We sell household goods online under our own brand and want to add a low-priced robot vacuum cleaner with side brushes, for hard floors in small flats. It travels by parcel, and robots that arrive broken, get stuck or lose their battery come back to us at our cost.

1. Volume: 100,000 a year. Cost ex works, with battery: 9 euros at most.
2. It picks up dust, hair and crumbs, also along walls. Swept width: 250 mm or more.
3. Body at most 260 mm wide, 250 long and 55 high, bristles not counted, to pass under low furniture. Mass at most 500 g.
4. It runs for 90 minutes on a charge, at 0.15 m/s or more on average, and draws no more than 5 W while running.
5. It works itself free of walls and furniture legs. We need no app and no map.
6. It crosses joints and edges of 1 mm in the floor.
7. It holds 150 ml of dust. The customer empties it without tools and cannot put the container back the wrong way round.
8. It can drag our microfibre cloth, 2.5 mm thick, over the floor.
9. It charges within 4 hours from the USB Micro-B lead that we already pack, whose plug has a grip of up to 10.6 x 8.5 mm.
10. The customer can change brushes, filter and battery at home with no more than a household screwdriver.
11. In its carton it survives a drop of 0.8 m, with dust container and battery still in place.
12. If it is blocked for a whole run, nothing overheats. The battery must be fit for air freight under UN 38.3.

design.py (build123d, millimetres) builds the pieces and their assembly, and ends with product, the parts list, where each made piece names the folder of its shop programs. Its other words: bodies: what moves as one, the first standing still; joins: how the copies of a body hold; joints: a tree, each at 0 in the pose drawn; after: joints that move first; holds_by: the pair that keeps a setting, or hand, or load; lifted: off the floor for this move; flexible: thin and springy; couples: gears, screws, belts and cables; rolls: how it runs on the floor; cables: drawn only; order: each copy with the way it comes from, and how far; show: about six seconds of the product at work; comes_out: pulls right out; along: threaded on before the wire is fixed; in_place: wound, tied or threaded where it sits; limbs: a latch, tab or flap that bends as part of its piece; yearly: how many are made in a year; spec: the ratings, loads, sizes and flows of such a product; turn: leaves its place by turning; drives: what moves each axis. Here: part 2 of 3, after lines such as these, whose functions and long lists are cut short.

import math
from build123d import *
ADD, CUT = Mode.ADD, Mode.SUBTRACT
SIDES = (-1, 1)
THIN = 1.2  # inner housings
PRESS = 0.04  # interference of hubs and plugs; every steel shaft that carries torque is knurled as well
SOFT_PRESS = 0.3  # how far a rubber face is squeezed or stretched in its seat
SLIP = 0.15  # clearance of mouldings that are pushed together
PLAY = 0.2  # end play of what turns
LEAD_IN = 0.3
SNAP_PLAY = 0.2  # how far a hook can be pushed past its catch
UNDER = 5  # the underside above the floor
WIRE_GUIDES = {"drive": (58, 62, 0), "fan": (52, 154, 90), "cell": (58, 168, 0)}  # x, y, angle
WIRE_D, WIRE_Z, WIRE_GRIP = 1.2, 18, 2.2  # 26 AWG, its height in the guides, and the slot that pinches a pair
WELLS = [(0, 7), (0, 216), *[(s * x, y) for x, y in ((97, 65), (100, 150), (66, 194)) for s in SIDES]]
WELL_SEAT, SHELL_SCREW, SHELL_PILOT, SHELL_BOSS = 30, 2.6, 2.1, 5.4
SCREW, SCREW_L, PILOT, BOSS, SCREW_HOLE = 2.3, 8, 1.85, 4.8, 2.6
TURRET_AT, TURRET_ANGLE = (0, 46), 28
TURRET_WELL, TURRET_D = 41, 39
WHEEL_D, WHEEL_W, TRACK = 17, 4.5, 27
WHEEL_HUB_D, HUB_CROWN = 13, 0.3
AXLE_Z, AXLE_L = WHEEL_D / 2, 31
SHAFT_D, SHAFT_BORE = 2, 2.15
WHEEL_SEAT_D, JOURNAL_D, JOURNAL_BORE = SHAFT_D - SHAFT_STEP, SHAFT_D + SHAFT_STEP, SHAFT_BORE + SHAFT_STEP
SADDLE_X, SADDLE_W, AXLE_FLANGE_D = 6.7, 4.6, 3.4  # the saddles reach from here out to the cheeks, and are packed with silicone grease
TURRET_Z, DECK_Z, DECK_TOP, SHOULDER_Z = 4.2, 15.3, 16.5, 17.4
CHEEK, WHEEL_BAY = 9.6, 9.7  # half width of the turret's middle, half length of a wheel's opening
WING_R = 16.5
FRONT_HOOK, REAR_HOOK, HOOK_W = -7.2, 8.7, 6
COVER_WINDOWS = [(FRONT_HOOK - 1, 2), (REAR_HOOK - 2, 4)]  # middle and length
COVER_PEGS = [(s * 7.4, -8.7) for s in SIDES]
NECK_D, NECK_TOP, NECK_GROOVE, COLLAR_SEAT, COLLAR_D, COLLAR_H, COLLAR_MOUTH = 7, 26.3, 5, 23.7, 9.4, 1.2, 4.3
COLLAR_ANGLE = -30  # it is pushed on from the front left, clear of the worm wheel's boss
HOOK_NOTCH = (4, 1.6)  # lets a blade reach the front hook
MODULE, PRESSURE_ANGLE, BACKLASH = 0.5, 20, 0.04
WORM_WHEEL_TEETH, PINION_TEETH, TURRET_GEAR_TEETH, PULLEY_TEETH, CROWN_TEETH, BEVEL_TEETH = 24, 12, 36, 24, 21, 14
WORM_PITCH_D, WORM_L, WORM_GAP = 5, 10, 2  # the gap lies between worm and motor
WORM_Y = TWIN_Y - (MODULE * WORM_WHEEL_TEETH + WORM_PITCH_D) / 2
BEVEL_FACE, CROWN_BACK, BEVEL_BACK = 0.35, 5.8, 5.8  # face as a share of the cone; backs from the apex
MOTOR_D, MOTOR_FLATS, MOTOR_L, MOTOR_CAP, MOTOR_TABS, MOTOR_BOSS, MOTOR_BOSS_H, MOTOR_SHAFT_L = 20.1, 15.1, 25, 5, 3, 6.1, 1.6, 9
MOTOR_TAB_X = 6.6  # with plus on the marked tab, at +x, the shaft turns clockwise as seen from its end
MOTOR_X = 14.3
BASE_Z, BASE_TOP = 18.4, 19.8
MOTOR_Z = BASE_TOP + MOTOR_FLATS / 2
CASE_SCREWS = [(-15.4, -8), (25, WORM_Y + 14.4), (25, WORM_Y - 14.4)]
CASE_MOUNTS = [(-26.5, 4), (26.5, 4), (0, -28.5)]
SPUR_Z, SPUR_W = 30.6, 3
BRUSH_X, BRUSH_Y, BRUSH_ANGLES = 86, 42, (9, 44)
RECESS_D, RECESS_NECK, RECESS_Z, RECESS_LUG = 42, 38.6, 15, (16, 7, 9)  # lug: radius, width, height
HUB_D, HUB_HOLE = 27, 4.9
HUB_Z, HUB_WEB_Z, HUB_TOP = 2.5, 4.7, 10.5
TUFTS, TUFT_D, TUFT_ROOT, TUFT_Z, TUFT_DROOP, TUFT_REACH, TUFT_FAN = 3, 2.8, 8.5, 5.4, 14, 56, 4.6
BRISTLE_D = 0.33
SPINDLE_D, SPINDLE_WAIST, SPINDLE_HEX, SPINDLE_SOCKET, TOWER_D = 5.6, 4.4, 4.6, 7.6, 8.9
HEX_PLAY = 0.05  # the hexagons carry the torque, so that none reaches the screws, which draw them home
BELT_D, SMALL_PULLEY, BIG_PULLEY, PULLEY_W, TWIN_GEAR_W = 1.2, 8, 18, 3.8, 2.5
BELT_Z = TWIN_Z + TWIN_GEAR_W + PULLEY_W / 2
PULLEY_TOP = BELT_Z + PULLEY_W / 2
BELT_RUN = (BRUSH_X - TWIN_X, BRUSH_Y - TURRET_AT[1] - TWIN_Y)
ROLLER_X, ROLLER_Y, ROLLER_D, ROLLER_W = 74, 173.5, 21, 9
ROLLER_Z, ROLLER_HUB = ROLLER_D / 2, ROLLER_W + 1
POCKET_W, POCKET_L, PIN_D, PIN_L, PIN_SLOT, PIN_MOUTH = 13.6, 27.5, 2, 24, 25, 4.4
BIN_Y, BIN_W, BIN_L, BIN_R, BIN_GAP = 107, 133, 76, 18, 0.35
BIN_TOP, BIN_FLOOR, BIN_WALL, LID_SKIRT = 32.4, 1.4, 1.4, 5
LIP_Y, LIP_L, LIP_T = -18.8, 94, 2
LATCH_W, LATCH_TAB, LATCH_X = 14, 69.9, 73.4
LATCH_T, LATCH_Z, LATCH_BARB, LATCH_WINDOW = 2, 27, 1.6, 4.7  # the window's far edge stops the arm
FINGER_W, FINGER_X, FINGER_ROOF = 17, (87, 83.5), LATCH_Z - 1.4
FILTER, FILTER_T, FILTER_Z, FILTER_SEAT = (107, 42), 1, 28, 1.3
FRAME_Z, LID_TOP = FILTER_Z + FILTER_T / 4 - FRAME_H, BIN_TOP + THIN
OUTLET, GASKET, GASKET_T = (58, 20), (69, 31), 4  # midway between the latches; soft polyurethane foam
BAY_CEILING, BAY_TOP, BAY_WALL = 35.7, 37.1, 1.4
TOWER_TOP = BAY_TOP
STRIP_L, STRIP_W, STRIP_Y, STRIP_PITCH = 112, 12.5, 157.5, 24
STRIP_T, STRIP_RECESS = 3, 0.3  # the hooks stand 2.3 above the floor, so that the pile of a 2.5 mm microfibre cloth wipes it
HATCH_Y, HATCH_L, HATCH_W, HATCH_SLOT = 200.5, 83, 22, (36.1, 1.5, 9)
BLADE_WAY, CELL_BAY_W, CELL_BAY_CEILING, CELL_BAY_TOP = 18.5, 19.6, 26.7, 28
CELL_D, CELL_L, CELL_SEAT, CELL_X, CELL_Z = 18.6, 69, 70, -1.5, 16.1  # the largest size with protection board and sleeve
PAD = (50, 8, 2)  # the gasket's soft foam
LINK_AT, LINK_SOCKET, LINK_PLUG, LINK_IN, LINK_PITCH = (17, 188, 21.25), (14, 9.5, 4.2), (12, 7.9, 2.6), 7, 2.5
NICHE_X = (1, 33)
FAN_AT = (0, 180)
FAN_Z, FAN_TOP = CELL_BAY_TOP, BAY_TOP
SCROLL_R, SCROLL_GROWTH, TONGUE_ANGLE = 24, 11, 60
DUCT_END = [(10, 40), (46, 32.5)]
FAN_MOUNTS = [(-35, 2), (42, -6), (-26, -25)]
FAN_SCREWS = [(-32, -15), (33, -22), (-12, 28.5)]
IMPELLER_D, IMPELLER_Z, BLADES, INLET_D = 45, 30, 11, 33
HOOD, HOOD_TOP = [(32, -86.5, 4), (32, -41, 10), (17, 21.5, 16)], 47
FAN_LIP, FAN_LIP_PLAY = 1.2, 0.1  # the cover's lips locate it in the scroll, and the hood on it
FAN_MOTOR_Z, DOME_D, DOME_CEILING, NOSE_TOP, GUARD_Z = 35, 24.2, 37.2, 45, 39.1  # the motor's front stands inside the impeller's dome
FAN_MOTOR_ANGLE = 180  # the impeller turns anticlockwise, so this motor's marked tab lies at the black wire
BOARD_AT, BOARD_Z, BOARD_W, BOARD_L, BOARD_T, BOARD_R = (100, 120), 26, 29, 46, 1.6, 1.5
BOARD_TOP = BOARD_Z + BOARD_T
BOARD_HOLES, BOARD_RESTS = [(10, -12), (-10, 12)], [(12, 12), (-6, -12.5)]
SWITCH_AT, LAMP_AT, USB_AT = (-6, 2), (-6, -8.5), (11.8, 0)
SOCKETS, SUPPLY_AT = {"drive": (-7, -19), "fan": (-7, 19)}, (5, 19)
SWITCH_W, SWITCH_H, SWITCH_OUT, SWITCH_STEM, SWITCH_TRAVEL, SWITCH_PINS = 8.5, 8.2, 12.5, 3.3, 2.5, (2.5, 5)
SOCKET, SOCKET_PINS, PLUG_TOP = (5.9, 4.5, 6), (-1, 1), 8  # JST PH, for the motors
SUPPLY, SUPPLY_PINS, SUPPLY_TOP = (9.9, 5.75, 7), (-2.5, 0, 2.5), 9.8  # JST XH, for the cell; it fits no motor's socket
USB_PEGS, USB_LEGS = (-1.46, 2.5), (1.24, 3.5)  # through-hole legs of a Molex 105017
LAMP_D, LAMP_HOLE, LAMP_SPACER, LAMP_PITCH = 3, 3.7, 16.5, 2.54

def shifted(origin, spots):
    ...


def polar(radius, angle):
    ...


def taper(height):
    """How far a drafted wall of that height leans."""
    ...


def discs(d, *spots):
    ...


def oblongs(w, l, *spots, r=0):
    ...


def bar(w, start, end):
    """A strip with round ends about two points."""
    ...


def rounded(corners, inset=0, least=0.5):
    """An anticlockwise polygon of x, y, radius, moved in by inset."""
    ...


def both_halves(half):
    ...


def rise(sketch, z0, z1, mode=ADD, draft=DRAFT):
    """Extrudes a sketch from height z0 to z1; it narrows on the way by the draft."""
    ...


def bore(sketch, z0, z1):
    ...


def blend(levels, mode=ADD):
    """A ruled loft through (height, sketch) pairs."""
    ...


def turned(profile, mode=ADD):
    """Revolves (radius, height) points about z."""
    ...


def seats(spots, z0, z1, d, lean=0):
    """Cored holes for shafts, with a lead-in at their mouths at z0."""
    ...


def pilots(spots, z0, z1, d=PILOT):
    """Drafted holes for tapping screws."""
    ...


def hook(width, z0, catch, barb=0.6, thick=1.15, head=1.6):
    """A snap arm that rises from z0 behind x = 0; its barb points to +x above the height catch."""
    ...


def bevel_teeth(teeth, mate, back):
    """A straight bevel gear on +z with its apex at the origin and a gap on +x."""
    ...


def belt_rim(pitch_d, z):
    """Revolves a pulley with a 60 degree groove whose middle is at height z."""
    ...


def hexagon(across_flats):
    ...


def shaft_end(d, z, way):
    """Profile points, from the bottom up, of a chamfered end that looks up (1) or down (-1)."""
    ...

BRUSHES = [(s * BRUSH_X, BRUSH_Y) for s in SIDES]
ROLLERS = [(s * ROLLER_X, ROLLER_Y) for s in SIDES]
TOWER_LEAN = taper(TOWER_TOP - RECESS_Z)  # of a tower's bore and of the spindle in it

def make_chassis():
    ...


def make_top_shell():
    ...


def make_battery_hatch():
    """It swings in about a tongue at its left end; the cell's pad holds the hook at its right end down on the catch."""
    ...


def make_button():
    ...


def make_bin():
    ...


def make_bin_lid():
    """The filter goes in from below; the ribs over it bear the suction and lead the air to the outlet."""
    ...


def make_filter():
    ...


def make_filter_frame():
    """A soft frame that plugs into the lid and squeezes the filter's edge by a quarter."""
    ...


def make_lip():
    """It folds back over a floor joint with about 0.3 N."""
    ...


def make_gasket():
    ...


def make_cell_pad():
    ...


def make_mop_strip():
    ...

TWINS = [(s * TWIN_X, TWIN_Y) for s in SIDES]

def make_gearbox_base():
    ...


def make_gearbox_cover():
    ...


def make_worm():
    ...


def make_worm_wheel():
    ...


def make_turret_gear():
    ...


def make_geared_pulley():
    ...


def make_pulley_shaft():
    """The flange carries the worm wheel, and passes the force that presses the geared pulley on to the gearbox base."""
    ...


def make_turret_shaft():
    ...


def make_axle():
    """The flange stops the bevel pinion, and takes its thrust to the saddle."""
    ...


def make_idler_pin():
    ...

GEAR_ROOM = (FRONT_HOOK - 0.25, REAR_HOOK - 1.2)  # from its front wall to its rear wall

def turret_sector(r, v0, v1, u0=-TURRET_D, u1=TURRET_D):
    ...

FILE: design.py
def wheel_bays():
    return [turret_sector(TURRET_D / 2 - 1.15, -WHEEL_BAY, WHEEL_BAY, *sorted((s * CHEEK, s * TURRET_D))) for s in SIDES]


def hook_notch():
    return oblongs(*HOOK_NOTCH, (0, GEAR_ROOM[0] - 0.5))


def make_turret():
    r, step, crown_seat = TURRET_D / 2, TURRET_Z + 4, AXLE_Z + CROWN_BACK + PLAY / 2
    with BuildPart() as turret:
        rise(discs(TURRET_D), DECK_TOP, TURRET_Z)
        rise(oblongs(TURRET_D + 2, r, (0, WHEEL_BAY + r / 2 - 0.5)) - discs(2 * WING_R), TURRET_Z, step, CUT)
        for bay in wheel_bays():
            rise(bay, TURRET_Z, DECK_TOP, CUT)
        saddles = oblongs(CHEEK, SADDLE_W, *[(s * (SADDLE_X + CHEEK / 2), 0) for s in SIDES])
        rise(oblongs(2 * (CHEEK - THIN + 0.1), GEAR_ROOM[1] - GEAR_ROOM[0], (0, sum(GEAR_ROOM) / 2)) - saddles, TURRET_Z, DECK_Z, CUT)
        rise(discs(5), DECK_Z, crown_seat)
        # Front and rear are cored from above
        rise(turret_sector(r - THIN, -r, -WHEEL_BAY - 1), DECK_TOP, TURRET_Z + THIN, CUT)
        rise(oblongs(2 * (CHEEK - THIN), 3, (0, GEAR_ROOM[0] - 2.5)), DECK_TOP, TURRET_Z + THIN, CUT)
        rise(turret_sector(r - THIN, WHEEL_BAY + 1, r), DECK_TOP, step + THIN, CUT)
        rise(turret_sector(WING_R - THIN, WHEEL_BAY + 1.2, r), step + THIN, TURRET_Z + THIN, CUT)
        rise(oblongs(2 * (CHEEK - THIN), 3, (0, GEAR_ROOM[1] + 2.5)), DECK_TOP, TURRET_Z + THIN, CUT)
        bore(oblongs(HOOK_W + 0.6, 2.2, (0, GEAR_ROOM[1] + 2.25)), TURRET_Z, TURRET_Z + THIN)
        bore(oblongs(HOOK_W + 0.6, 2.2, (0, GEAR_ROOM[0] + taper(DECK_Z - TURRET_Z) + 1.1)), DECK_Z, DECK_TOP)
        rise(hook_notch(), TURRET_Z, AXLE_Z + 2, CUT)
        rise(discs(2, *COVER_PEGS), TURRET_Z, TURRET_Z - 0.8, draft=5)
        # Saddles of the axle
        with BuildSketch(Plane.YZ):
            with Locations((0, AXLE_Z + (SHAFT_D - SHAFT_BORE) / 2)):
                Circle(SHAFT_BORE / 2)
                Polygon((-SHAFT_BORE / 2, 0), (-1.3, TURRET_Z - AXLE_Z), (1.3, TURRET_Z - AXLE_Z), (SHAFT_BORE / 2, 0), align=None)
        extrude(amount=CHEEK + 1, both=True, mode=CUT)
        # Shoulder, neck and the collar's groove
        head = NECK_D / 2 - taper(NECK_TOP - SHOULDER_Z)
        turned([(0, DECK_TOP), (COLLAR_D / 2, DECK_TOP), (COLLAR_D / 2, SHOULDER_Z), (NECK_D / 2, SHOULDER_Z), (head, NECK_TOP - LEAD_IN), (head - LEAD_IN, NECK_TOP), (0, NECK_TOP)])
        bore(discs(COLLAR_D) - discs(NECK_GROOVE), COLLAR_SEAT, COLLAR_SEAT + COLLAR_H + SLIP)
        seats([(0, 0)], crown_seat, NECK_TOP, JOURNAL_BORE)
        rise(discs(JOURNAL_BORE + 0.2), NECK_TOP, BASE_Z, CUT)
    return turret.part


def make_turret_cover():
    z, nose = TURRET_Z - THIN, MODULE * CROWN_TEETH / 2 * (1 - BEVEL_FACE) - 1.2
    with BuildPart() as cover:
        rise(oblongs(2 * CHEEK, 2 * WHEEL_BAY + 1.6) + turret_sector(WING_R, WHEEL_BAY, WING_R), z, TURRET_Z, draft=0)
        for middle, length in COVER_WINDOWS:
            bore(oblongs(HOOK_W + 1, length, (0, middle)), z, TURRET_Z)
        bore(discs(2.2, *COVER_PEGS), z, TURRET_Z)
        rise(oblongs(1.1, SHAFT_D, *[(s * (CHEEK - 0.55), 0) for s in SIDES]), TURRET_Z, AXLE_Z - SHAFT_BORE / 2)  # these close the saddles
        rise(oblongs(1.1, 4, (0.55 + PLAY - nose, 0)), TURRET_Z, AXLE_Z - SHAFT_BORE / 2 - 0.05)  # keeps the pinion from crowding the crown
        with Locations(*[Location((0, v, 0), -90) for v in (FRONT_HOOK, REAR_HOOK)]):
            add(hook(HOOK_W, TURRET_Z, DECK_TOP + SNAP_PLAY, head=1.4))
    return cover.part


def make_collar():
    """An open ring that snaps sideways into the neck's groove."""
    with BuildPart() as collar:
        with BuildSketch():
            Circle(COLLAR_D / 2)
            Circle(NECK_GROOVE / 2 + 0.03, mode=CUT)
            half = [(COLLAR_MOUTH / 2, 0), (COLLAR_MOUTH / 2, 2), (NECK_GROOVE / 2 + 0.6, COLLAR_D / 2)]
            Polygon(*half, *[(-x, y) for x, y in reversed(half)], align=None, mode=CUT)
        extrude(amount=COLLAR_H)
    return collar.part


def make_crown():
    with BuildPart() as crown:
        add(bevel_teeth(CROWN_TEETH, BEVEL_TEETH, CROWN_BACK))
        seats([(0, 0)], CROWN_BACK, 0, SHAFT_D - PRESS)
    return crown.part


def make_bevel_pinion():
    with BuildPart() as pinion:
        add(bevel_teeth(BEVEL_TEETH, CROWN_TEETH, BEVEL_BACK))
        rise(discs(3.6), MODULE * CROWN_TEETH / 2 * (1 - BEVEL_FACE) - 1.2, BEVEL_BACK, draft=0)
        seats([(0, 0)], BEVEL_BACK, 0, SHAFT_D - PRESS)
    return pinion.part


def make_wheel_hub():
    r, w, seat = WHEEL_HUB_D / 2, WHEEL_W / 2, (WHEEL_SEAT_D - PRESS) / 2
    half = [(seat, w - LEAD_IN), (seat + LEAD_IN, w), (2.1, w), (2.2, 0.6), (r - 1.5, 0.6), (r - 1.4, w), (r - HUB_CROWN, w)]
    with BuildPart() as hub:
        turned([*half, (r, 0), *[(x, -z) for x, z in reversed(half)]])
    return hub.part


def make_tyre():
    r, w, seat = WHEEL_D / 2, WHEEL_W / 2, WHEEL_HUB_D / 2 - SOFT_PRESS  # it is stretched over the hub's crown
    with BuildPart() as tyre:
        with BuildSketch(Plane.XZ):
            with BuildLine():
                Polyline((r - 0.8, w), (seat - HUB_CROWN, w), (seat, 0), (seat - HUB_CROWN, -w), (r - 0.8, -w))
                ThreePointArc((r - 0.8, -w), (r, 0), (r - 0.8, w))
            make_face()
        revolve(axis=Axis.Z)
    return tyre.part


# Side brushes and rollers

SPINDLE_Z = (HUB_WEB_Z + THIN, PULLEY_TOP - THIN)  # a screw clamps the hub to one end, another the pulley to the other
WAIST_Z = (RECESS_Z + 6, TOWER_TOP - 6)  # the screw holes core the journals out as far as here


def make_spindle():
    """It runs on a journal at each end of its tower."""
    (foot, end), flange, seat = SPINDLE_Z, RECESS_Z - PLAY, TOWER_TOP
    upper, lower, waist = SPINDLE_D / 2, SPINDLE_D / 2 + TOWER_LEAN, SPINDLE_WAIST / 2
    with BuildPart() as spindle:
        turned([(0, flange - THIN), (lower + 1.5, flange - THIN), (lower + 1.5, flange), (lower, flange), (lower - 0.05, flange + 4), (waist, WAIST_Z[0]),
                (waist, WAIST_Z[1]), (upper + 0.03, seat - 4), (upper, seat), (0, seat)])
        rise(hexagon(SPINDLE_HEX), foot, flange - THIN, draft=0)
        rise(hexagon(SPINDLE_HEX), seat, end, draft=0)
        chamfer(spindle.edges().group_by(Axis.Z)[0] + spindle.edges().group_by(Axis.Z)[-1], LEAD_IN)
        pilots([(0, 0)], foot, WAIST_Z[0])
        pilots([(0, 0)], end, WAIST_Z[1])
    return spindle.part


def make_brush_pulley():
    seat = TOWER_TOP + PLAY
    with BuildPart() as pulley:
        belt_rim(BIG_PULLEY, BELT_Z)
        rise(discs(SPINDLE_SOCKET), PULLEY_TOP - PULLEY_W, seat)
        bore(discs(BIG_PULLEY - 4) - discs(SPINDLE_SOCKET) - oblongs(BIG_PULLEY, THIN) - oblongs(THIN, BIG_PULLEY), PULLEY_TOP, PULLEY_TOP - PULLEY_W + THIN)
        bore(hexagon(SPINDLE_HEX + HEX_PLAY), seat, SPINDLE_Z[1])
        bore(discs(SCREW_HOLE), SPINDLE_Z[1], PULLEY_TOP)
    return pulley.part


def tuft_place(k):
    """Where tuft k sits in the hub: its x runs outward and down from the floor of its hole."""
    drop = (HUB_D / 2 - TUFT_ROOT) * math.tan(math.radians(TUFT_DROOP))
    return Rot(0, 0, 360 * k / TUFTS) * Location((TUFT_ROOT, 0, TUFT_Z + drop), (0, TUFT_DROOP, 0))


def brush_hub_blank():
    """The hub as moulded, before the tufting machine drills it."""
    r, socket = HUB_D / 2, SPINDLE_SOCKET / 2
    with BuildPart() as hub:
        turned([(0, HUB_Z), (3, HUB_Z), (r - 0.5, HUB_Z + 0.2), (r, HUB_Z + 0.7), (r - 0.1, HUB_TOP), (r - 1.2, HUB_TOP), (r - 1.3, HUB_Z + 1.5), (socket + 0.1, HUB_Z + 1.5), (socket, HUB_TOP), (0, HUB_TOP)])
        for k in range(TUFTS):
            rise(Rot(0, 0, 360 * k / TUFTS) * oblongs(6, TUFT_D + 1.6, (TUFT_ROOT + 1.3, 0)), HUB_Z + 1.4, TUFT_Z + 3.6)
        bore(hexagon(SPINDLE_HEX + HEX_PLAY), SPINDLE_Z[0], HUB_TOP)
        bore(discs(SCREW_HOLE), HUB_WEB_Z, SPINDLE_Z[0])
        bore(discs(HUB_HOLE), HUB_Z, HUB_WEB_Z)
    return hub.part


def make_brush_hub():
    with BuildPart(mode=Mode.PRIVATE) as drill:
        turned([(0, -0.3 * TUFT_D), (TUFT_D / 2, 0), (TUFT_D / 2, HUB_D / 2), (0, HUB_D / 2)])
    with BuildPart() as hub:
        add(brush_hub_blank())
        add([tuft_place(k) * Rot(0, 90, 0) * drill.part for k in range(TUFTS)], mode=CUT)
    return hub.part


def make_tuft():
    root, pitch = HUB_D / 2 - TUFT_ROOT + 0.5, BRISTLE_D + 0.06
    spots = [(pitch * (i + j / 2), pitch * j * math.sin(math.radians(60))) for i in range(-3, 4) for j in range(-3, 4) if abs(i + j) <= 3]
    lowest, from_hub = min(z for y, z in spots), tuft_place(0).inverse()
    bristles = []
    for k, (y, z) in enumerate(spots):
        start = Vector(root - 0.5, y, z)
        tip = (from_hub * Pos(TUFT_REACH - 0.6 * (k % 4), y * TUFT_FAN, BRISTLE_D + 0.6 * (z - lowest))).position
        heading = Vector(tip.X - start.X, tip.Y - start.Y, 0)
        section = Face(Wire.make_circle(BRISTLE_D / 2, Plane(start, z_dir=heading)))
        bristles.append(Solid.sweep(section, Edge.make_tangent_arc(start, heading, tip)))
    with BuildPart() as tuft:
        with BuildSketch(Plane.YZ):
            Circle(TUFT_D / 2 - 0.02)
        extrude(amount=root)
        add(bristles)
    return tuft.part


def make_belt():
    span, r1, r2 = math.hypot(*BELT_RUN), SMALL_PULLEY / 2, BIG_PULLEY / 2
    slope = math.asin((r1 - r2) / span)
    near, far = (r1 * math.sin(slope), r1 * math.cos(slope)), (span + r2 * math.sin(slope), r2 * math.cos(slope))
    with BuildPart() as belt:
        with BuildLine() as middle:
            Line(near, far)
            ThreePointArc(far, (span + r2, 0), (far[0], -far[1]))
            Line((far[0], -far[1]), (near[0], -near[1]))
            ThreePointArc((near[0], -near[1]), (-r1, 0), near)
        with BuildSketch(Plane(origin=(*near, 0), z_dir=(math.cos(slope), -math.sin(slope), 0))):
            Circle(BELT_D / 2)
        sweep(path=middle.wire())
    return belt.part


def make_roller():
    """It turns on its pin, which stands still."""
    r, w, hub, hole = ROLLER_D / 2, ROLLER_W / 2, ROLLER_HUB / 2, SHAFT_BORE / 2
    with BuildPart() as roller:
        with BuildSketch(Plane.XZ):
            with BuildLine():
                Polyline((r - 1.6, w), (r - 2.7, w), (r - 2.9, 0.8), (2.6, 0.8), (2.4, hub), (hole + LEAD_IN, hub), (hole, hub - LEAD_IN), (hole, 0), (r, 0), (r, 0.3), (r - 0.3, 0.7))
                RadiusArc((r - 0.3, 0.7), (r - 1.6, w), -7)
            make_face()
            mirror(about=Plane.XZ)
        revolve(axis=Axis.Z)
    return roller.part


def make_roller_pin():
    with BuildPart() as pin:
        turned([*shaft_end(PIN_D, 0, -1), *shaft_end(PIN_D, PIN_L, 1)])
    return pin.part


# Fan


def scroll(grow, past=0):
    """The spiral and its duct to the rear; grow widens it by a wall, past opens the duct's end."""
    spiral = lambda angle: polar(SCROLL_R + grow + SCROLL_GROWTH * (angle - TONGUE_ANGLE) / (360 - TONGUE_ANGLE), angle)
    tongue = math.degrees(math.acos((DUCT_END[0][0] - grow) / (SCROLL_R + grow)))
    (x0, y0), (x1, y1) = DUCT_END
    left, right = (x0 - grow, y0 + past), (x1 + grow + past * (x1 - SCROLL_R - SCROLL_GROWTH) / y1, y1 + past)
    with BuildSketch() as sketch:
        with BuildLine():
            Spline(*[spiral(tongue + k * (360 - tongue) / 12) for k in range(13)])
            Polyline(spiral(360), right, left, spiral(tongue))
        make_face()
    return sketch.sketch


def scroll_wall(grow, past, z0, z1, mode):
    lean = 2 * taper(abs(z1 - z0))
    blend([(z0, scroll(grow, past)), (z1, scroll(grow - lean, past - lean))], mode)


def inward(spot, radius):
    return polar(radius, math.degrees(math.atan2(spot[1], spot[0])))


def make_fan_housing():
    floor, front = FAN_Z + THIN, FAN_MOTOR_Z + 1
    cup = lambda grow: can_section(-2 * grow)
    with BuildPart() as housing:
        scroll_wall(THIN + 0.15, 0, FAN_Z, FAN_TOP, ADD)
        for spot in FAN_MOUNTS:
            rise(bar(BOSS + 1.6, spot, inward(spot, SCROLL_R)), FAN_Z, floor, draft=0)
        for spot in FAN_SCREWS:
            rise(bar(THIN + 0.2, spot, inward(spot, SCROLL_R)), FAN_Z, FAN_TOP - 1)
        rise(discs(BOSS + 0.2, *FAN_SCREWS), FAN_Z, FAN_TOP)
        scroll_wall(0.05, 1, FAN_TOP, floor, CUT)
        rise(cup(THIN), floor, front)  # holds the motor by its flats and its front boss
        rise(cup(SLIP), FAN_Z, FAN_MOTOR_Z, CUT)
        bore(discs(MOTOR_BOSS + 0.1), FAN_MOTOR_Z, front)
        bore(discs(SCREW_HOLE, *FAN_MOUNTS), FAN_Z, floor)
        pilots(FAN_SCREWS, FAN_TOP, floor)
    return housing.part


def hood_outline(inset):
    return rounded(both_halves(HOOD), inset)


def hood_ears():
    return [bar(BOSS + 1.6, spot, inward(spot, 14)) for spot in FAN_SCREWS]


def scroll_lip():
    """The lip under the cover; it stops short of the scroll's tongue, where the impeller runs close."""
    edge, outside = FAN_TOP - FAN_LIP, 0.05 - FAN_LIP_PLAY
    with BuildPart() as lip:
        blend([(FAN_TOP, scroll(outside, -1.5)), (edge, scroll(outside - LEAD_IN, -1.5))])
        bore(scroll(outside - THIN, 1), FAN_TOP, edge)
        bore(oblongs(20, 2 * SCROLL_R + 6, (5, 0)) & oblongs(SCROLL_R * 2, SCROLL_R * 2, (0, SCROLL_R)), FAN_TOP, edge)
    return lip.part


def make_fan_cover():
    """It covers the scroll, and reaches over the bin bay to carry the gasket."""
    top, outlet = FAN_TOP + THIN, (0, BIN_Y - FAN_AT[1])
    with BuildPart() as cover:
        rise(scroll(THIN) + hood_outline(-0.5) + hood_ears() + oblongs(GASKET[0] + 3, GASKET[1] + 3, outlet, r=7.5), FAN_TOP, top, draft=0)
        add(scroll_lip())
        rise(hood_outline(THIN + FAN_LIP_PLAY), top, top + FAN_LIP, draft=12)
        bore(hood_outline(2 * THIN + FAN_LIP_PLAY), top, top + FAN_LIP)
        rise(discs(INLET_D + 2 * THIN), top, GUARD_Z + THIN, draft=0)
        bore(discs(INLET_D), FAN_TOP, GUARD_Z)
        with BuildSketch(mode=Mode.PRIVATE) as guard:
            Circle(INLET_D / 2)
            Circle(5, mode=CUT)
            with PolarLocations(4.5, 7):
                Rectangle(THIN, INLET_D, align=(Align.CENTER, Align.MIN), mode=CUT)
            Circle(3.6)
        bore(guard.sketch, GUARD_Z, GUARD_Z + THIN)
        bore(oblongs(*OUTLET, outlet, r=3), FAN_TOP, top)
        bore(discs(SCREW_HOLE, *FAN_SCREWS), FAN_TOP, top)
    return cover.part


def make_hood():
    foot = FAN_TOP + THIN
    with BuildPart() as hood:
        rise(hood_outline(0), foot, HOOD_TOP)
        for ear in hood_ears():
            rise(ear, foot, foot + THIN, draft=0)
        rise(hood_outline(THIN), foot, HOOD_TOP - THIN, CUT)
        bore(discs(SCREW_HOLE, *FAN_SCREWS), foot, foot + THIN)
    return hood.part


def make_impeller():
    """At 10,500 rpm it draws about 1.6 litres a second against 210 Pa: 20 at the intake, 70 in the felt, 45 in hood and inlet, and 75 in duct and slots."""
    r, dome, plate, roof = IMPELLER_D / 2, DOME_D / 2, IMPELLER_Z + 1, DOME_CEILING + 1
    with BuildSketch() as blade:
        with BuildLine():
            ThreePointArc(polar(dome + 3, 0), polar(19, -16), polar(r - 0.7, -25))
        SlotArc(blade.pending_edges[0], THIN)
    with BuildPart() as impeller:
        turned([(dome + 0.1, IMPELLER_Z), (r, IMPELLER_Z), (r, plate), (dome + 1.1, plate), (dome + 1, roof - 1), (dome, roof), (2.7, roof), (2.5, NOSE_TOP),
                (0, NOSE_TOP), (0, DOME_CEILING), (dome - 0.4, DOME_CEILING), (dome, DOME_CEILING - 0.4)])
        for k in range(BLADES):
            rise(Rot(0, 0, 360 * k / BLADES) * blade.sketch, plate, FAN_TOP - 0.7, draft=1.2)
        seats([(0, 0)], DOME_CEILING, FAN_MOTOR_Z + MOTOR_SHAFT_L, SHAFT_D - PRESS)  # the motor's shaft stops on the floor of this hole
    return impeller.part


# Board and bought parts


def board_drills():
    """Diameter and places of the holes for screws and leads."""
    switch = [(i * SWITCH_PINS[0], s * SWITCH_PINS[1] / 2) for i in (-1, 0, 1) for s in SIDES]
    return [
        (2.7, BOARD_HOLES),
        (0.9, shifted(SWITCH_AT, switch) + shifted(LAMP_AT, [(s * LAMP_PITCH / 2, 0) for s in SIDES])),
        (0.85, shifted(USB_AT, [(USB_PEGS[0], s * USB_PEGS[1]) for s in SIDES])),
        (0.75, [(x + pin, y) for x, y in SOCKETS.values() for pin in SOCKET_PINS]),
        (0.95, shifted(SUPPLY_AT, [(pin, 0) for pin in SUPPLY_PINS])),
    ]


def make_board():
    with BuildPart() as board:
        rise(oblongs(BOARD_W, BOARD_L, r=BOARD_R), 0, BOARD_T, draft=0)
        for d, spots in board_drills():
            bore(discs(d, *spots), 0, BOARD_T)
        bore(oblongs(1.3, 0.6, *shifted(USB_AT, [(USB_LEGS[0], s * USB_LEGS[1]) for s in SIDES]), r=0.29), 0, BOARD_T)
    return board.part


def can_section(less):
    return discs(MOTOR_D - less) & oblongs(2 * MOTOR_D, MOTOR_FLATS - less)


def make_motor():
    with BuildPart() as motor:
        rise(can_section(0), 0, MOTOR_CAP - MOTOR_L, draft=0)
        fillet(motor.faces().sort_by(Axis.Z)[-1].edges(), 0.9)
        rise(can_section(1), MOTOR_CAP - MOTOR_L, -MOTOR_L, draft=0)
        rise(discs(MOTOR_BOSS), -MOTOR_L - MOTOR_TABS / 2, MOTOR_BOSS_H, draft=0)
        rise(oblongs(0.4, 2, *[(s * MOTOR_TAB_X, 0) for s in SIDES]), -MOTOR_L, -MOTOR_L - MOTOR_TABS, draft=0)
        bore(discs(SHAFT_D + 0.04), -2.6, MOTOR_BOSS_H)
    return motor.part


def make_motor_shaft():
    with BuildPart() as shaft:
        rise(discs(SHAFT_D), -2.5, MOTOR_SHAFT_L, draft=0)
        chamfer(shaft.edges().group_by(Axis.Z)[-1], 0.2)
    return shaft.part


def make_cell():
    with BuildPart() as cell:
        Cylinder(CELL_D / 2, CELL_L)
        fillet(cell.edges().filter_by(GeomType.CIRCLE), 0.8)
    return cell.part


def make_switch_body():
    with BuildPart() as body:
        rise(oblongs(SWITCH_W, SWITCH_W), 0, SWITCH_H, draft=0)
        chamfer(body.faces().sort_by(Axis.Z)[-1].edges(), 0.3)
        bore(oblongs(SWITCH_STEM + 0.2, SWITCH_STEM + 0.2), SWITCH_H, SWITCH_H - 1.5)
        bore(oblongs(SWITCH_STEM + 1.2, SWITCH_STEM + 1.2), SWITCH_H - 0.7, SWITCH_H - 1.8 - SWITCH_TRAVEL)
        with GridLocations(*SWITCH_PINS, 3, 2):
            Box(0.6, 0.3, 3.5, align=(Align.CENTER, Align.CENTER, Align.MAX))
    return body.part


def make_switch_stem():
    with BuildPart() as stem:
        rise(oblongs(SWITCH_STEM + 1, SWITCH_STEM + 1), SWITCH_H - 1.75, SWITCH_H - 0.75, draft=0)
        rise(oblongs(SWITCH_STEM, SWITCH_STEM), SWITCH_H - 0.75, SWITCH_OUT, draft=0)
        chamfer(stem.faces().sort_by(Axis.Z)[-1].edges(), 0.3)
    return stem.part


def make_lamp():
    with BuildPart() as lamp:
        rise(discs(LAMP_D), LAMP_SPACER, LAMP_SPACER + 5.2, draft=0)
        fillet(lamp.edges().sort_by(Axis.Z)[-1], 1.4)
        rise(discs(LAMP_D + 0.8), LAMP_SPACER, LAMP_SPACER + 1, draft=0)
        rise(discs(4.5), 0, LAMP_SPACER, draft=0)
        rise(oblongs(0.5, 0.5, *[(s * LAMP_PITCH / 2, 0) for s in SIDES]), 0, -3, draft=0)
    return lamp.part


def plug_section(size, grow):
    """A JST plug for a socket of that size, with the rib that keys it."""
    return oblongs(size[0] - 1.1 + grow, size[1] - 1.2 + grow, (0, -0.55)) + oblongs(1.2 + grow, 1.2, (0, size[1] / 2 - 1.15))


def board_socket(size, pins):
    with BuildPart() as socket:
        rise(oblongs(*size[:2], (0, -0.55)), 0, size[2], draft=0)
        bore(plug_section(size, 0), 1.5, size[2])
        rise(oblongs(0.5, 0.5, *[(pin, 0) for pin in pins]), 0, -3.4, draft=0)
    return socket.part


def board_plug(size, top):
    with BuildPart() as plug:
        rise(plug_section(size, PRESS), 1.5, size[2], draft=0)
        rise(oblongs(size[0] - 0.1, size[1] - 0.2, (0, -0.55)), size[2], top, draft=0)
    return plug.part


def make_socket():
    return board_socket(SOCKET, SOCKET_PINS)


def make_plug():
    return board_plug(SOCKET, PLUG_TOP)


def make_supply_socket():
    return board_socket(SUPPLY, SUPPLY_PINS)


def make_supply_plug():
    return board_plug(SUPPLY, SUPPLY_TOP)


def link_section(grow):
    """The cell's plug, with the bevelled corners that key it."""
    y, z = LINK_PLUG[1] / 2 + grow, LINK_PLUG[2] / 2 + grow
    with BuildSketch() as sketch:
        Polygon((-y, -z), (y, -z), (y, z - 0.7), (y - 0.7, z), (0.7 - y, z), (-y, z - 0.7), align=None)
    return sketch.sketch


def make_cell_socket():
    with BuildPart() as socket:
        rise(oblongs(*LINK_SOCKET[1:]), 0, LINK_SOCKET[0], draft=0)
        bore(link_section(0), 0, LINK_IN)
    return socket.part


def make_cell_plug():
    with BuildPart() as plug:
        rise(link_section(PRESS / 2), LINK_IN - LINK_PLUG[0], LINK_IN, draft=0)
    return plug.part


def make_usb_socket():
    """USB Micro-B receptacle, 6.9 x 1.85 inside; its mouth looks to +x."""
    mouth = lambda w, h, z: [(-w / 2, z + h), (-w / 2, z + 0.7), (0.7 - w / 2, z), (w / 2 - 0.7, z), (w / 2, z + 0.7), (w / 2, z + h)]
    with BuildPart() as socket:
        with BuildSketch(Plane.YZ.offset(3.4)):
            Polygon(*mouth(7.5, 2.45, 0), align=None)
        extrude(amount=5, dir=(-1, 0, 0))
        with BuildSketch(Plane.YZ.offset(3.4)):
            Polygon(*mouth(6.9, 1.85, 0.3), align=None)
            with Locations((0, 1.55)):
                Rectangle(5, 0.6, mode=CUT)
        extrude(amount=3.5, dir=(-1, 0, 0), mode=CUT)
        rise(oblongs(0.9, 0.3, *[(USB_LEGS[0], s * (USB_LEGS[1] + 0.1)) for s in SIDES]), 0.8, -1.2, draft=0)
    return socket.part


def tapping_screw(d, length):
    head_d, head_h, point = 1.9 * d, 0.83 * d, 0.8 * d
    with BuildPart() as screw:
        turned([(0, -length), (d / 2 - point / 2, -length), (d / 2, point - length), (d / 2, 0), (head_d / 2, 0), (head_d / 2, 0.55 * head_h), (head_d / 3, head_h), (0, head_h)])
        rise(oblongs(d, 0.25 * d) + oblongs(0.25 * d, d), head_h, 0.35 * head_h, CUT, draft=0)
    return screw.part


def at(spot, z=0, angle=0):
    return Location((*spot, z), angle)


if __name__ == "__main__":
    drive, fan, board = at(TURRET_AT), at(FAN_AT), at(BOARD_AT, BOARD_TOP)
    turret = at(TURRET_AT, angle=TURRET_ANGLE)
    axle = turret * Location((0, 0, AXLE_Z), (0, -90, 0))  # z points to the pinion's side
    drive_motor = drive * Location(Plane((MOTOR_X, WORM_Y, MOTOR_Z), x_dir=(0, 1, 0), z_dir=(-1, 0, 0)))
    fan_motor = at(FAN_AT, FAN_MOTOR_Z, FAN_MOTOR_ANGLE)
    brushes = [at(spot, angle=angle) for spot, angle in zip(BRUSHES, BRUSH_ANGLES)]
    belt_angle = math.degrees(math.atan2(BELT_RUN[1], BELT_RUN[0]))
    rollers = [Location((*spot, ROLLER_Z), (0, 90, 0)) for spot in ROLLERS]
    geared_pulley, wheel_hub, tyre, roller, roller_pin, belt = make_geared_pulley(), make_wheel_hub(), make_tyre(), make_roller(), make_roller_pin(), make_belt()
    spindle, brush_pulley, brush_hub, tuft, strip = make_spindle(), make_brush_pulley(), make_brush_hub(), make_tuft(), make_mop_strip()
    socket, plug, motor, motor_shaft = make_socket(), make_plug(), make_motor(), make_motor_shaft()
    link = Location(Plane(LINK_AT, x_dir=(0, 0, 1), z_dir=(1, 0, 0)))
    shell_screw, screw = tapping_screw(SHELL_SCREW, SCREW_L), tapping_screw(SCREW, SCREW_L)
    assembly = Compound(children=[
        Location() * make_chassis(),  # Chassis-1
        Location() * make_top_shell(),  # Top shell-1
        *[Location((*spot, WELL_SEAT), (180, 0, 0)) * shell_screw for spot in WELLS],  # Shell screw
        at((0, HATCH_Y)) * make_battery_hatch(),  # Battery hatch-1
        Location((CELL_X, HATCH_Y, CELL_Z), (0, 90, 0)) * make_cell(),  # Cell-1
        at((CELL_X, HATCH_Y), CELL_BAY_CEILING - PAD[2]) * make_cell_pad(),  # Cell pad-1
        link * make_cell_socket(),  # Cell socket-1
        link * make_cell_plug(),  # Cell plug-1
        at((0, STRIP_Y), UNDER + STRIP_RECESS - STRIP_T) * strip,  # Front mop strip-1
        at((0, STRIP_Y + STRIP_PITCH), UNDER + STRIP_RECESS - STRIP_T) * strip,  # Rear mop strip-1
        at((0, BIN_Y)) * make_bin(),  # Bin-1
        at((0, BIN_Y)) * make_bin_lid(),  # Bin lid-1
        at((0, BIN_Y), FILTER_Z) * make_filter(),  # Filter-1
        at((0, BIN_Y), FRAME_Z) * make_filter_frame(),  # Filter frame-1
        at((0, BIN_Y + LIP_Y)) * make_lip(),  # Lip-1
        at((0, BIN_Y), FAN_TOP - GASKET_T) * make_gasket(),  # Gasket-1
        drive * make_gearbox_base(),  # Gearbox base-1
        drive * make_gearbox_cover(),  # Gearbox cover-1
        *[drive * at(spot, MOTOR_Z + 1.4) * screw for spot in CASE_SCREWS],  # Gearbox screw

        *[drive * at(spot, BASE_TOP) * screw for spot in CASE_MOUNTS],  # Drive screw
        drive_motor * motor,  # Drive motor-1
        drive_motor * motor_shaft,  # Drive motor shaft-1
        drive_motor * Pos(0, 0, WORM_GAP) * make_worm(),  # Worm-1
        drive * at(TWINS[1]) * make_worm_wheel(),  # Worm wheel-1
        drive * at(TWINS[1]) * make_pulley_shaft(),  # Pulley shaft-1
        drive * at(TWINS[0], angle=180 / PULLEY_TEETH) * geared_pulley,  # Geared pulley-1
        drive * at(TWINS[1]) * geared_pulley,  # Geared pulley-2
        drive * at(TWINS[0], PULLEY_TOP + PLAY) * make_idler_pin(),  # Idler pin-1
        at(TURRET_AT, angle=180 / TURRET_GEAR_TEETH) * make_turret_gear(),  # Turret gear-1
        drive * make_turret_shaft(),  # Turret shaft-1
        at(TURRET_AT, AXLE_Z, TURRET_ANGLE + 180) * make_crown(),  # Crown-1
        turret * make_turret(),  # Turret-1
        turret * make_turret_cover(),  # Turret cover-1
        at(TURRET_AT, COLLAR_SEAT, COLLAR_ANGLE) * make_collar(),  # Collar-1
        axle * make_axle(),  # Axle-1
        axle * Rot(0, 0, 180 / BEVEL_TEETH) * make_bevel_pinion(),  # Bevel pinion-1
        *[axle * Pos(0, 0, -s * TRACK / 2) * wheel_hub for s in SIDES],  # Wheel hub
        *[axle * Pos(0, 0, -s * TRACK / 2) * tyre for s in SIDES],  # Tyre
        *[place * spindle for place in brushes],  # Spindle
        *[place * brush_pulley for place in brushes],  # Brush pulley
        *[place * brush_hub for place in brushes],  # Brush hub
        *[place * Pos(0, 0, PULLEY_TOP) * screw for place in brushes],  # Pulley screw
        *[place * Location((0, 0, HUB_WEB_Z), (180, 0, 0)) * screw for place in brushes],  # Brush screw
        *[place * tuft_place(k) * tuft for place in brushes for k in range(TUFTS)],  # Tuft
        *[drive * at(spot, BELT_Z, angle) * belt for spot, angle in zip(TWINS, (180 - belt_angle, belt_angle))],  # Belt
        *[place * roller for place in rollers],  # Roller
        *[place * Pos(0, 0, -PIN_L / 2) * roller_pin for place in rollers],  # Roller pin
        fan * make_fan_housing(),  # Fan housing-1
        fan * make_fan_cover(),  # Fan cover-1
        fan * make_hood(),  # Hood-1
        fan * make_impeller(),  # Impeller-1
        fan_motor * motor,  # Fan motor-1
        fan_motor * motor_shaft,  # Fan motor shaft-1
        *[fan * at(spot, FAN_Z + THIN) * screw for spot in FAN_MOUNTS],  # Fan screw
        *[fan * at(spot, FAN_TOP + 2 * THIN) * screw for spot in FAN_SCREWS],  # Hood screw
        at(BOARD_AT, BOARD_Z) * make_board(),  # Board-1
        *[board * at(spot) * screw for spot in BOARD_HOLES],  # Board screw
        board * at(SWITCH_AT) * make_switch_body(),  # Switch-1
        board * at(SWITCH_AT) * make_switch_stem(),  # Switch stem-1
        at(BOARD_AT) * at(SWITCH_AT) * make_button(),  # Button-1
        board * at(LAMP_AT) * make_lamp(),  # Charge lamp-1
        board * at(USB_AT) * make_usb_socket(),  # USB socket-1
        *[board * at(spot) * socket for spot in SOCKETS.values()],  # Socket
        *[board * at(spot) * plug for spot in SOCKETS.values()],  # Plug
        board * at(SUPPLY_AT) * make_supply_socket(),  # Supply socket-1
        board * at(SUPPLY_AT) * make_supply_plug(),  # Supply plug-1
    ])

GREY, BLACK, WHITE = "#8b8992 plastic", "#26262a plastic", "#f2f2f2 plastic"
ACETAL, NYLON, STEEL = "acetal (POM)", "PA6", "cold-heading steel C10C"
UP, DOWN, ACROSS = [0, 0, 1], [0, 0, -1], [1, 0, 0]
AXLE_WAY = [*polar(1, TURRET_ANGLE), 0]
SHAFT_RATIO = WORM_WHEEL_TEETH * TURRET_GEAR_TEETH / PINION_TEETH  # 72 motor turns to one of the shaft, 48 to one of the wheels
MOTOR = "small brushed DC motor 130, 3.7 V, 13000 rpm"
SWITCH = "PCB latching push switch 8.5 x 8.5, self-locking"
LATCH_SWING, HATCH_SWING = 5.5, 18
STRANDS = [("red", -1, 0), ("black", 1, 0), ("white", 0, 1.2)]  # colour, side and height in a lead; white is the cell's thermistor


def made(folder, material, finish):
    return {"folder": folder, "material": material, "finish": finish}


def copies(name, count, first=1):
    return [f"{name}-{k}" for k in range(first, first + count)]


def hinge(name, spot, z, axis, on="frame"):
    return {"name": name, "type": "hinge", "on": on, "moves": name, "at": [*spot, z], "axis": axis}


def running(wheel_turns, swivel, fan_turns):
    """The drive is a differential: the turret's shaft turns by the swivel plus what it gives to the wheels."""
    to_wheels = 360 * wheel_turns * BEVEL_TEETH / CROWN_TEETH
    return {"drive motor": (swivel + to_wheels) * SHAFT_RATIO, "turret": to_wheels, "impeller": 360 * fan_turns}


def put(names, way=None, travel=40):
    return {"put": [names] if isinstance(names, str) else names, **({"from": way, "travel": travel} if way else {})}


def wire(colour, points):
    return {"d": WIRE_D, "finish": f"{colour} plastic", "through": [["frame", list(point), list(heading)] for point, heading in points]}


def lead(load, ends, start, before, after, pins):
    """The wires from a load's terminals, by the way before its guide and the way after it, over the board's edge to the pins of its plug."""
    gx, gy, angle = WIRE_GUIDES[load]
    along = polar(1, angle + math.copysign(90, BOARD_AT[1] - gy))
    wires = []
    for (colour, side, lift), end, pin in zip(STRANDS, ends, pins):
        way = lambda points, apart: [([x + side * dy * apart, y - side * dx * apart, z + lift], [dx, dy, dz]) for (x, y, z), (dx, dy, dz) in points]
        wires.append(wire(colour, [(end, start), *way(before, 0.8), *way([((gx, gy, WIRE_Z), (*along, 0))], WIRE_GRIP / 4), *way(after, 0.8), (pin, DOWN)]))
    return wires


def plug_pins(spot, pins, top):
    return [(BOARD_AT[0] + spot[0] + pin, BOARD_AT[1] + spot[1], BOARD_TOP + top) for pin in pins]


def link_pins(x):
    return [(x, LINK_AT[1], LINK_AT[2] + k * LINK_PITCH) for k in (-1, 0, 1)]


def cell_lead():
    """The cell's own wires turn at its left end and are taped along it, where they lie free in an upper corner of the bay."""
    left, wall = CELL_X - CELL_L / 2, HATCH_Y - CELL_BAY_W / 2
    corner = [(wall + 1, CELL_Z + 6.3), (wall + 1, CELL_Z + 7.6), (wall + 1, CELL_Z + 8.9)]
    return [wire(colour, [
        ((left, y + 8, z - 3), [-1, 0, 0]),
        ((left - 4.3, y + 4, z - 1.5), [0, -1, 0.4]),
        *[((x, y, z), ACROSS) for x in (left, NICHE_X[0] - 1)],
        (pin, ACROSS)]) for (colour, _, _), (y, z), pin in zip(STRANDS, corner, link_pins(LINK_AT[0] + LINK_IN - LINK_PLUG[0]))]


product = {
    "name": "Robot vacuum cleaner with side brushes",
    "yearly": 100000,
    "pieces": {
        "Chassis": made("chassis", "ABS", GREY),
        "Top shell": made("top_shell", "ABS", WHITE),
        "Battery hatch": made("battery_hatch", "ABS", GREY),
        "Button": made("button", "ABS", GREY),
        "Bin": made("bin", "PP", GREY),
        "Bin lid": made("bin_lid", "PP", BLACK),
        "Filter": made("filter", "felt", "white felt"),
        "Filter frame": made("filter_frame", "TPE", "black rubber"),
        "Lip": made("lip", "silicone", "white rubber"),
        "Gasket": made("gasket", "foam", "black foam"),
        "Cell pad": made("cell_pad", "foam", "black foam"),
        "Front mop strip": made("mop_strip", "foam", "#c0bfc5 fabric"),
        "Rear mop strip": made("mop_strip", "foam", "#837f86 fabric"),
        "Gearbox base": made("gearbox_base", NYLON, BLACK),
        "Gearbox cover": made("gearbox_cover", NYLON, BLACK),
        "Worm": made("worm", NYLON, WHITE),
        "Worm wheel": made("worm_wheel", ACETAL, WHITE),
        "Turret gear": made("turret_gear", NYLON, WHITE),
        "Geared pulley": made("geared_pulley", ACETAL, WHITE),
        "Crown": made("crown", ACETAL, WHITE),
        "Bevel pinion": made("bevel_pinion", NYLON, WHITE),
        "Pulley shaft": made("pulley_shaft", STEEL, "nickel steel"),
        "Turret shaft": made("turret_shaft", STEEL, "nickel steel"),
        "Axle": made("axle", STEEL, "nickel steel"),
        "Idler pin": made("idler_pin", STEEL, "nickel steel"),
        "Turret": made("turret", "ABS", "#66656b plastic"),
        "Turret cover": made("turret_cover", "ABS", "#a3a2a7 plastic"),
        "Collar": made("collar", ACETAL, WHITE),
        "Wheel hub": made("wheel_hub", "PP", BLACK),
        "Tyre": made("tyre", "TPE", "#55555a rubber"),
        "Spindle": made("spindle", ACETAL, WHITE),
        "Brush pulley": made("brush_pulley", ACETAL, WHITE),
        "Brush hub": made("brush_hub", "ABS", "#a3a2a7 plastic"),
        "Roller": made("roller", ACETAL, "#55555a plastic"),
        "Fan housing": made("fan_housing", "ABS", BLACK),
        "Fan cover": made("fan_cover", "ABS", BLACK),
        "Hood": made("hood", "ABS", BLACK),
        "Impeller": made("impeller", NYLON, BLACK),
        "Board": made("board", "FR4", "green"),
        "Tuft": {"bought": "nylon brush bristle 0.18, tuft of 2.8 x 48", "material": "PA6", "finish": "#3a393e plastic", "grams": 0.2, "flexible": True},
        "Belt": {"bought": "round rubber belt 1.2 mm, endless, 190 long", "material": "rubber", "finish": "black rubber", "grams": 0.26, "flexible": True},
        "Roller pin": {"bought": "ISO2338 2x24"},
        "Drive motor": {"bought": MOTOR, "material": "steel", "finish": "zinc steel", "grams": 16.6},
        "Drive motor shaft": {"bought": MOTOR, "material": "steel", "finish": "steel", "grams": 0.27},
        "Fan motor": {"bought": MOTOR, "material": "steel", "finish": "zinc steel", "grams": 16.6},
        "Fan motor shaft": {"bought": MOTOR, "material": "steel", "finish": "steel", "grams": 0.27},
        "Cell": {"bought": "protected lithium-ion cell 18650, 3.7 V 1500 mAh, protection board (2.8 V, 4.25 V, 5 A) and 10k NTC thermistor under its sleeve, with three leads", "material": "steel", "finish": "#1f6fd0 plastic", "grams": 40},
        "Cell socket": {"bought": "keyed in-line socket, 3 pins at 2.5, 3 A", "material": "pa66", "finish": "red plastic", "grams": 0.4},
        "Cell plug": {"bought": "keyed in-line plug, 3 pins at 2.5, 3 A", "material": "pa66", "finish": "red plastic", "grams": 0.25},
        "Switch": {"bought": SWITCH, "material": "pa66", "finish": "black plastic", "grams": 0.97},
        "Switch stem": {"bought": SWITCH, "material": "pom", "finish": "white plastic", "grams": 0.13},
        "Charge lamp": {"bought": "LED 3 mm red 5 mA on a 16.5 spacer", "material": "epoxy", "finish": "red plastic", "grams": 0.4},
        "USB socket": {"bought": "USB Micro-B receptacle, 5 V 1 A", "material": "steel", "finish": "nickel steel", "grams": 0.3},
        "Socket": {"bought": "JST PH header B2B-PH-K, 2 A", "material": "pa66", "finish": "white plastic", "grams": 0.15},
        "Plug": {"bought": "JST PH plug PHR-2 with crimp contacts, 2 A", "material": "pa66", "finish": "white plastic", "grams": 0.15},
        "Supply socket": {"bought": "JST XH header B3B-XH-A, 3 A", "material": "pa66", "finish": "white plastic", "grams": 0.3},
        "Supply plug": {"bought": "JST XH plug XHP-3 with crimp contacts, 3 A", "material": "pa66", "finish": "white plastic", "grams": 0.3},
        "Shell screw": {"bought": "TAPPING 2.6x8"},
        **{f"{place} screw": {"bought": "TAPPING 2.3x8"} for place in ("Gearbox", "Drive", "Pulley", "Brush", "Fan", "Hood", "Board")},
    },
    "bodies": {
        "frame": ["Chassis-1"],
        "drive motor": ["Drive motor shaft-1", "Worm-1"],
        "worm wheel": ["Worm wheel-1", "Pulley shaft-1", "Geared pulley-2"],
        "idler": ["Geared pulley-1"],
        "turret shaft": ["Turret shaft-1", "Turret gear-1", "Crown-1"],
        "turret": ["Turret-1", "Turret cover-1", "Collar-1"],
        "wheels": ["Axle-1", "Bevel pinion-1", *copies("Wheel hub", 2), *copies("Tyre", 2)],
        "left brush": ["Spindle-1", "Brush pulley-1", "Brush hub-1", "Pulley screw-1", "Brush screw-1", *copies("Tuft", TUFTS)],
        "right brush": ["Spindle-2", "Brush pulley-2", "Brush hub-2", "Pulley screw-2", "Brush screw-2", *copies("Tuft", TUFTS, TUFTS + 1)],
        "left roller": ["Roller-1"],
        "right roller": ["Roller-2"],
        "impeller": ["Fan motor shaft-1", "Impeller-1"],
        "bin": ["Bin-1", "Bin lid-1", "Filter-1", "Filter frame-1", "Lip-1"],
        "button": ["Switch stem-1", "Button-1"],
    },
    "joins": [
        ["Battery hatch-1", "Chassis-1", "snap"],
        ["Turret cover-1", "Turret-1", "snap"],
        *[[pin, "Chassis-1", "snap"] for pin in copies("Roller pin", 2)],
        *[[pad, "Chassis-1", "glue"] for pad in ("Cell pad-1", "Front mop strip-1", "Rear mop strip-1")],
        ["Cell socket-1", "Chassis-1", "rests"],  # the cell and the fan housing shut it into its niche
        ["Gasket-1", "Fan cover-1", "glue"],
        ["Hood-1", "Fan cover-1", "glue"],  # solvent-bonded all round, as this seam is under suction
        ["Bin lid-1", "Bin-1", "snap"],
        ["Filter frame-1", "Bin lid-1", "press"],
        ["Lip-1", "Bin-1", "snap"],
        ["Worm-1", "Drive motor shaft-1", "press"],
        ["Worm wheel-1", "Pulley shaft-1", "press"],
        ["Geared pulley-2", "Pulley shaft-1", "press"],
        ["Idler pin-1", "Gearbox cover-1", "press"],
        ["Turret gear-1", "Turret shaft-1", "press"],
        ["Crown-1", "Turret shaft-1", "press"],
        ["Collar-1", "Turret-1", "snap"],
        ["Bevel pinion-1", "Axle-1", "press"],
        ["Impeller-1", "Fan motor shaft-1", "press"],
        ["Button-1", "Switch stem-1", "press"],  # its flange keeps it in, however the fit falls out
        *[[f"Tyre-{k}", f"Wheel hub-{k}", "press"] for k in (1, 2)],  # stretched over the hub's crown
        *[[hub, "Axle-1", "press"] for hub in copies("Wheel hub", 2)],
        *[[f"Tuft-{k + 1}", f"Brush hub-{k // TUFTS + 1}", "glue"] for k in range(2 * TUFTS)],
        *[[part, "Board-1", "solder"] for part in ("Switch-1", "Charge lamp-1", "USB socket-1", "Supply socket-1", *copies("Socket", 2))],
        # Plugs are held by their own detents and contact springs
        *[[f"Plug-{k}", f"Socket-{k}", "press"] for k in (1, 2)],
        ["Supply plug-1", "Supply socket-1", "press"],
        ["Cell plug-1", "Cell socket-1", "press"],
    ],
    "joints": [
        hinge("drive motor", shifted(TURRET_AT, [(MOTOR_X, WORM_Y)])[0], MOTOR_Z, ACROSS),
        hinge("worm wheel", shifted(TURRET_AT, TWINS)[1], MOTOR_Z, DOWN),
        hinge("idler", shifted(TURRET_AT, TWINS)[0], BELT_Z, UP),
        hinge("turret shaft", TURRET_AT, SPUR_Z, UP),
        hinge("turret", TURRET_AT, BASE_TOP, DOWN, on="turret shaft"),
        hinge("wheels", TURRET_AT, AXLE_Z, AXLE_WAY, on="turret"),
        hinge("left brush", BRUSHES[0], RECESS_Z, UP),
        hinge("right brush", BRUSHES[1], RECESS_Z, DOWN),
        hinge("left roller", ROLLERS[0], ROLLER_Z, ACROSS),
        hinge("right roller", ROLLERS[1], ROLLER_Z, ACROSS),
        hinge("impeller", FAN_AT, FAN_MOTOR_Z, UP),
        {"name": "button", "type": "slide", "on": "frame", "moves": "button", "at": [*shifted(BOARD_AT, [SWITCH_AT])[0], BOARD_TOP + SWITCH_OUT], "axis": DOWN, "range": [0, SWITCH_TRAVEL]},
        # The bin hangs on the barbs of its two latch arms, which hook 1.4 over the ledges on the roofs of the finger pockets
        {"name": "bin", "type": "slide", "on": "frame", "moves": "bin", "at": [0, BIN_Y, UNDER], "axis": DOWN, "range": [0, BAY_CEILING - UNDER], "comes_out": True, "lifted": True,
         "after": {"left latch": LATCH_SWING, "right latch": LATCH_SWING}, "holds_by": ["left latch", "Chassis-1"]},
    ],
    "limbs": [
        {"name": f"{name} latch", "of": "Bin-1", "box": [[min(s * (BIN_W / 2 + 1), s * FINGER_X[1]), -FINGER_W / 2, UNDER + BIN_FLOOR + 0.1], [max(s * (BIN_W / 2 + 1), s * FINGER_X[1]), FINGER_W / 2, BIN_TOP]],
         "at": [s * (LATCH_TAB - LATCH_T), BIN_Y, UNDER + BIN_FLOOR], "axis": [0, -s, 0], "range": [0, LATCH_SWING]}
        for name, s in zip(("left", "right"), SIDES)
    ],
    "couples": [
        {"follows": "worm wheel", "drive": "drive motor", "ratio": 1 / WORM_WHEEL_TEETH, "between": ["Worm wheel-1", "Worm-1"]},
        {"follows": "turret shaft", "drive": "worm wheel", "ratio": PINION_TEETH / TURRET_GEAR_TEETH, "between": ["Turret gear-1", "Worm wheel-1"]},
        {"follows": "wheels", "drive": "turret", "ratio": CROWN_TEETH / BEVEL_TEETH, "between": ["Bevel pinion-1", "Crown-1"]},
        {"follows": "idler", "drive": "worm wheel", "ratio": 1, "between": ["Geared pulley-1", "Geared pulley-2"]},
        {"follows": "left brush", "drive": "idler", "between": ["Brush pulley-1", "Geared pulley-1"], "belt": "Belt-1"},
        {"follows": "right brush", "drive": "worm wheel", "between": ["Brush pulley-2", "Geared pulley-2"], "belt": "Belt-2"},
    ],
    # Each motor gives 0.7 mN m at 10,500 rpm and 3.7 at standstill. The train passes about 40 % of it: 13 mN m at the wheels, which slip at 11.
    "drives": [
        {"joint": "drive motor", "by": ["Drive motor-1", "Drive motor shaft-1"], "rated": 0.0007, "peak": 0.0037, "speed": 63000},
        {"joint": "impeller", "by": ["Fan motor-1", "Fan motor shaft-1"], "rated": 0.0007, "peak": 0.0037, "speed": 63000},
    ],
    "rolls": {"along": [0, -1, 0], "wheels": [["wheels", "Tyre-1"], ["left roller", "Roller-1"], ["right roller", "Roller-2"]], "driven_by": "wheels"},
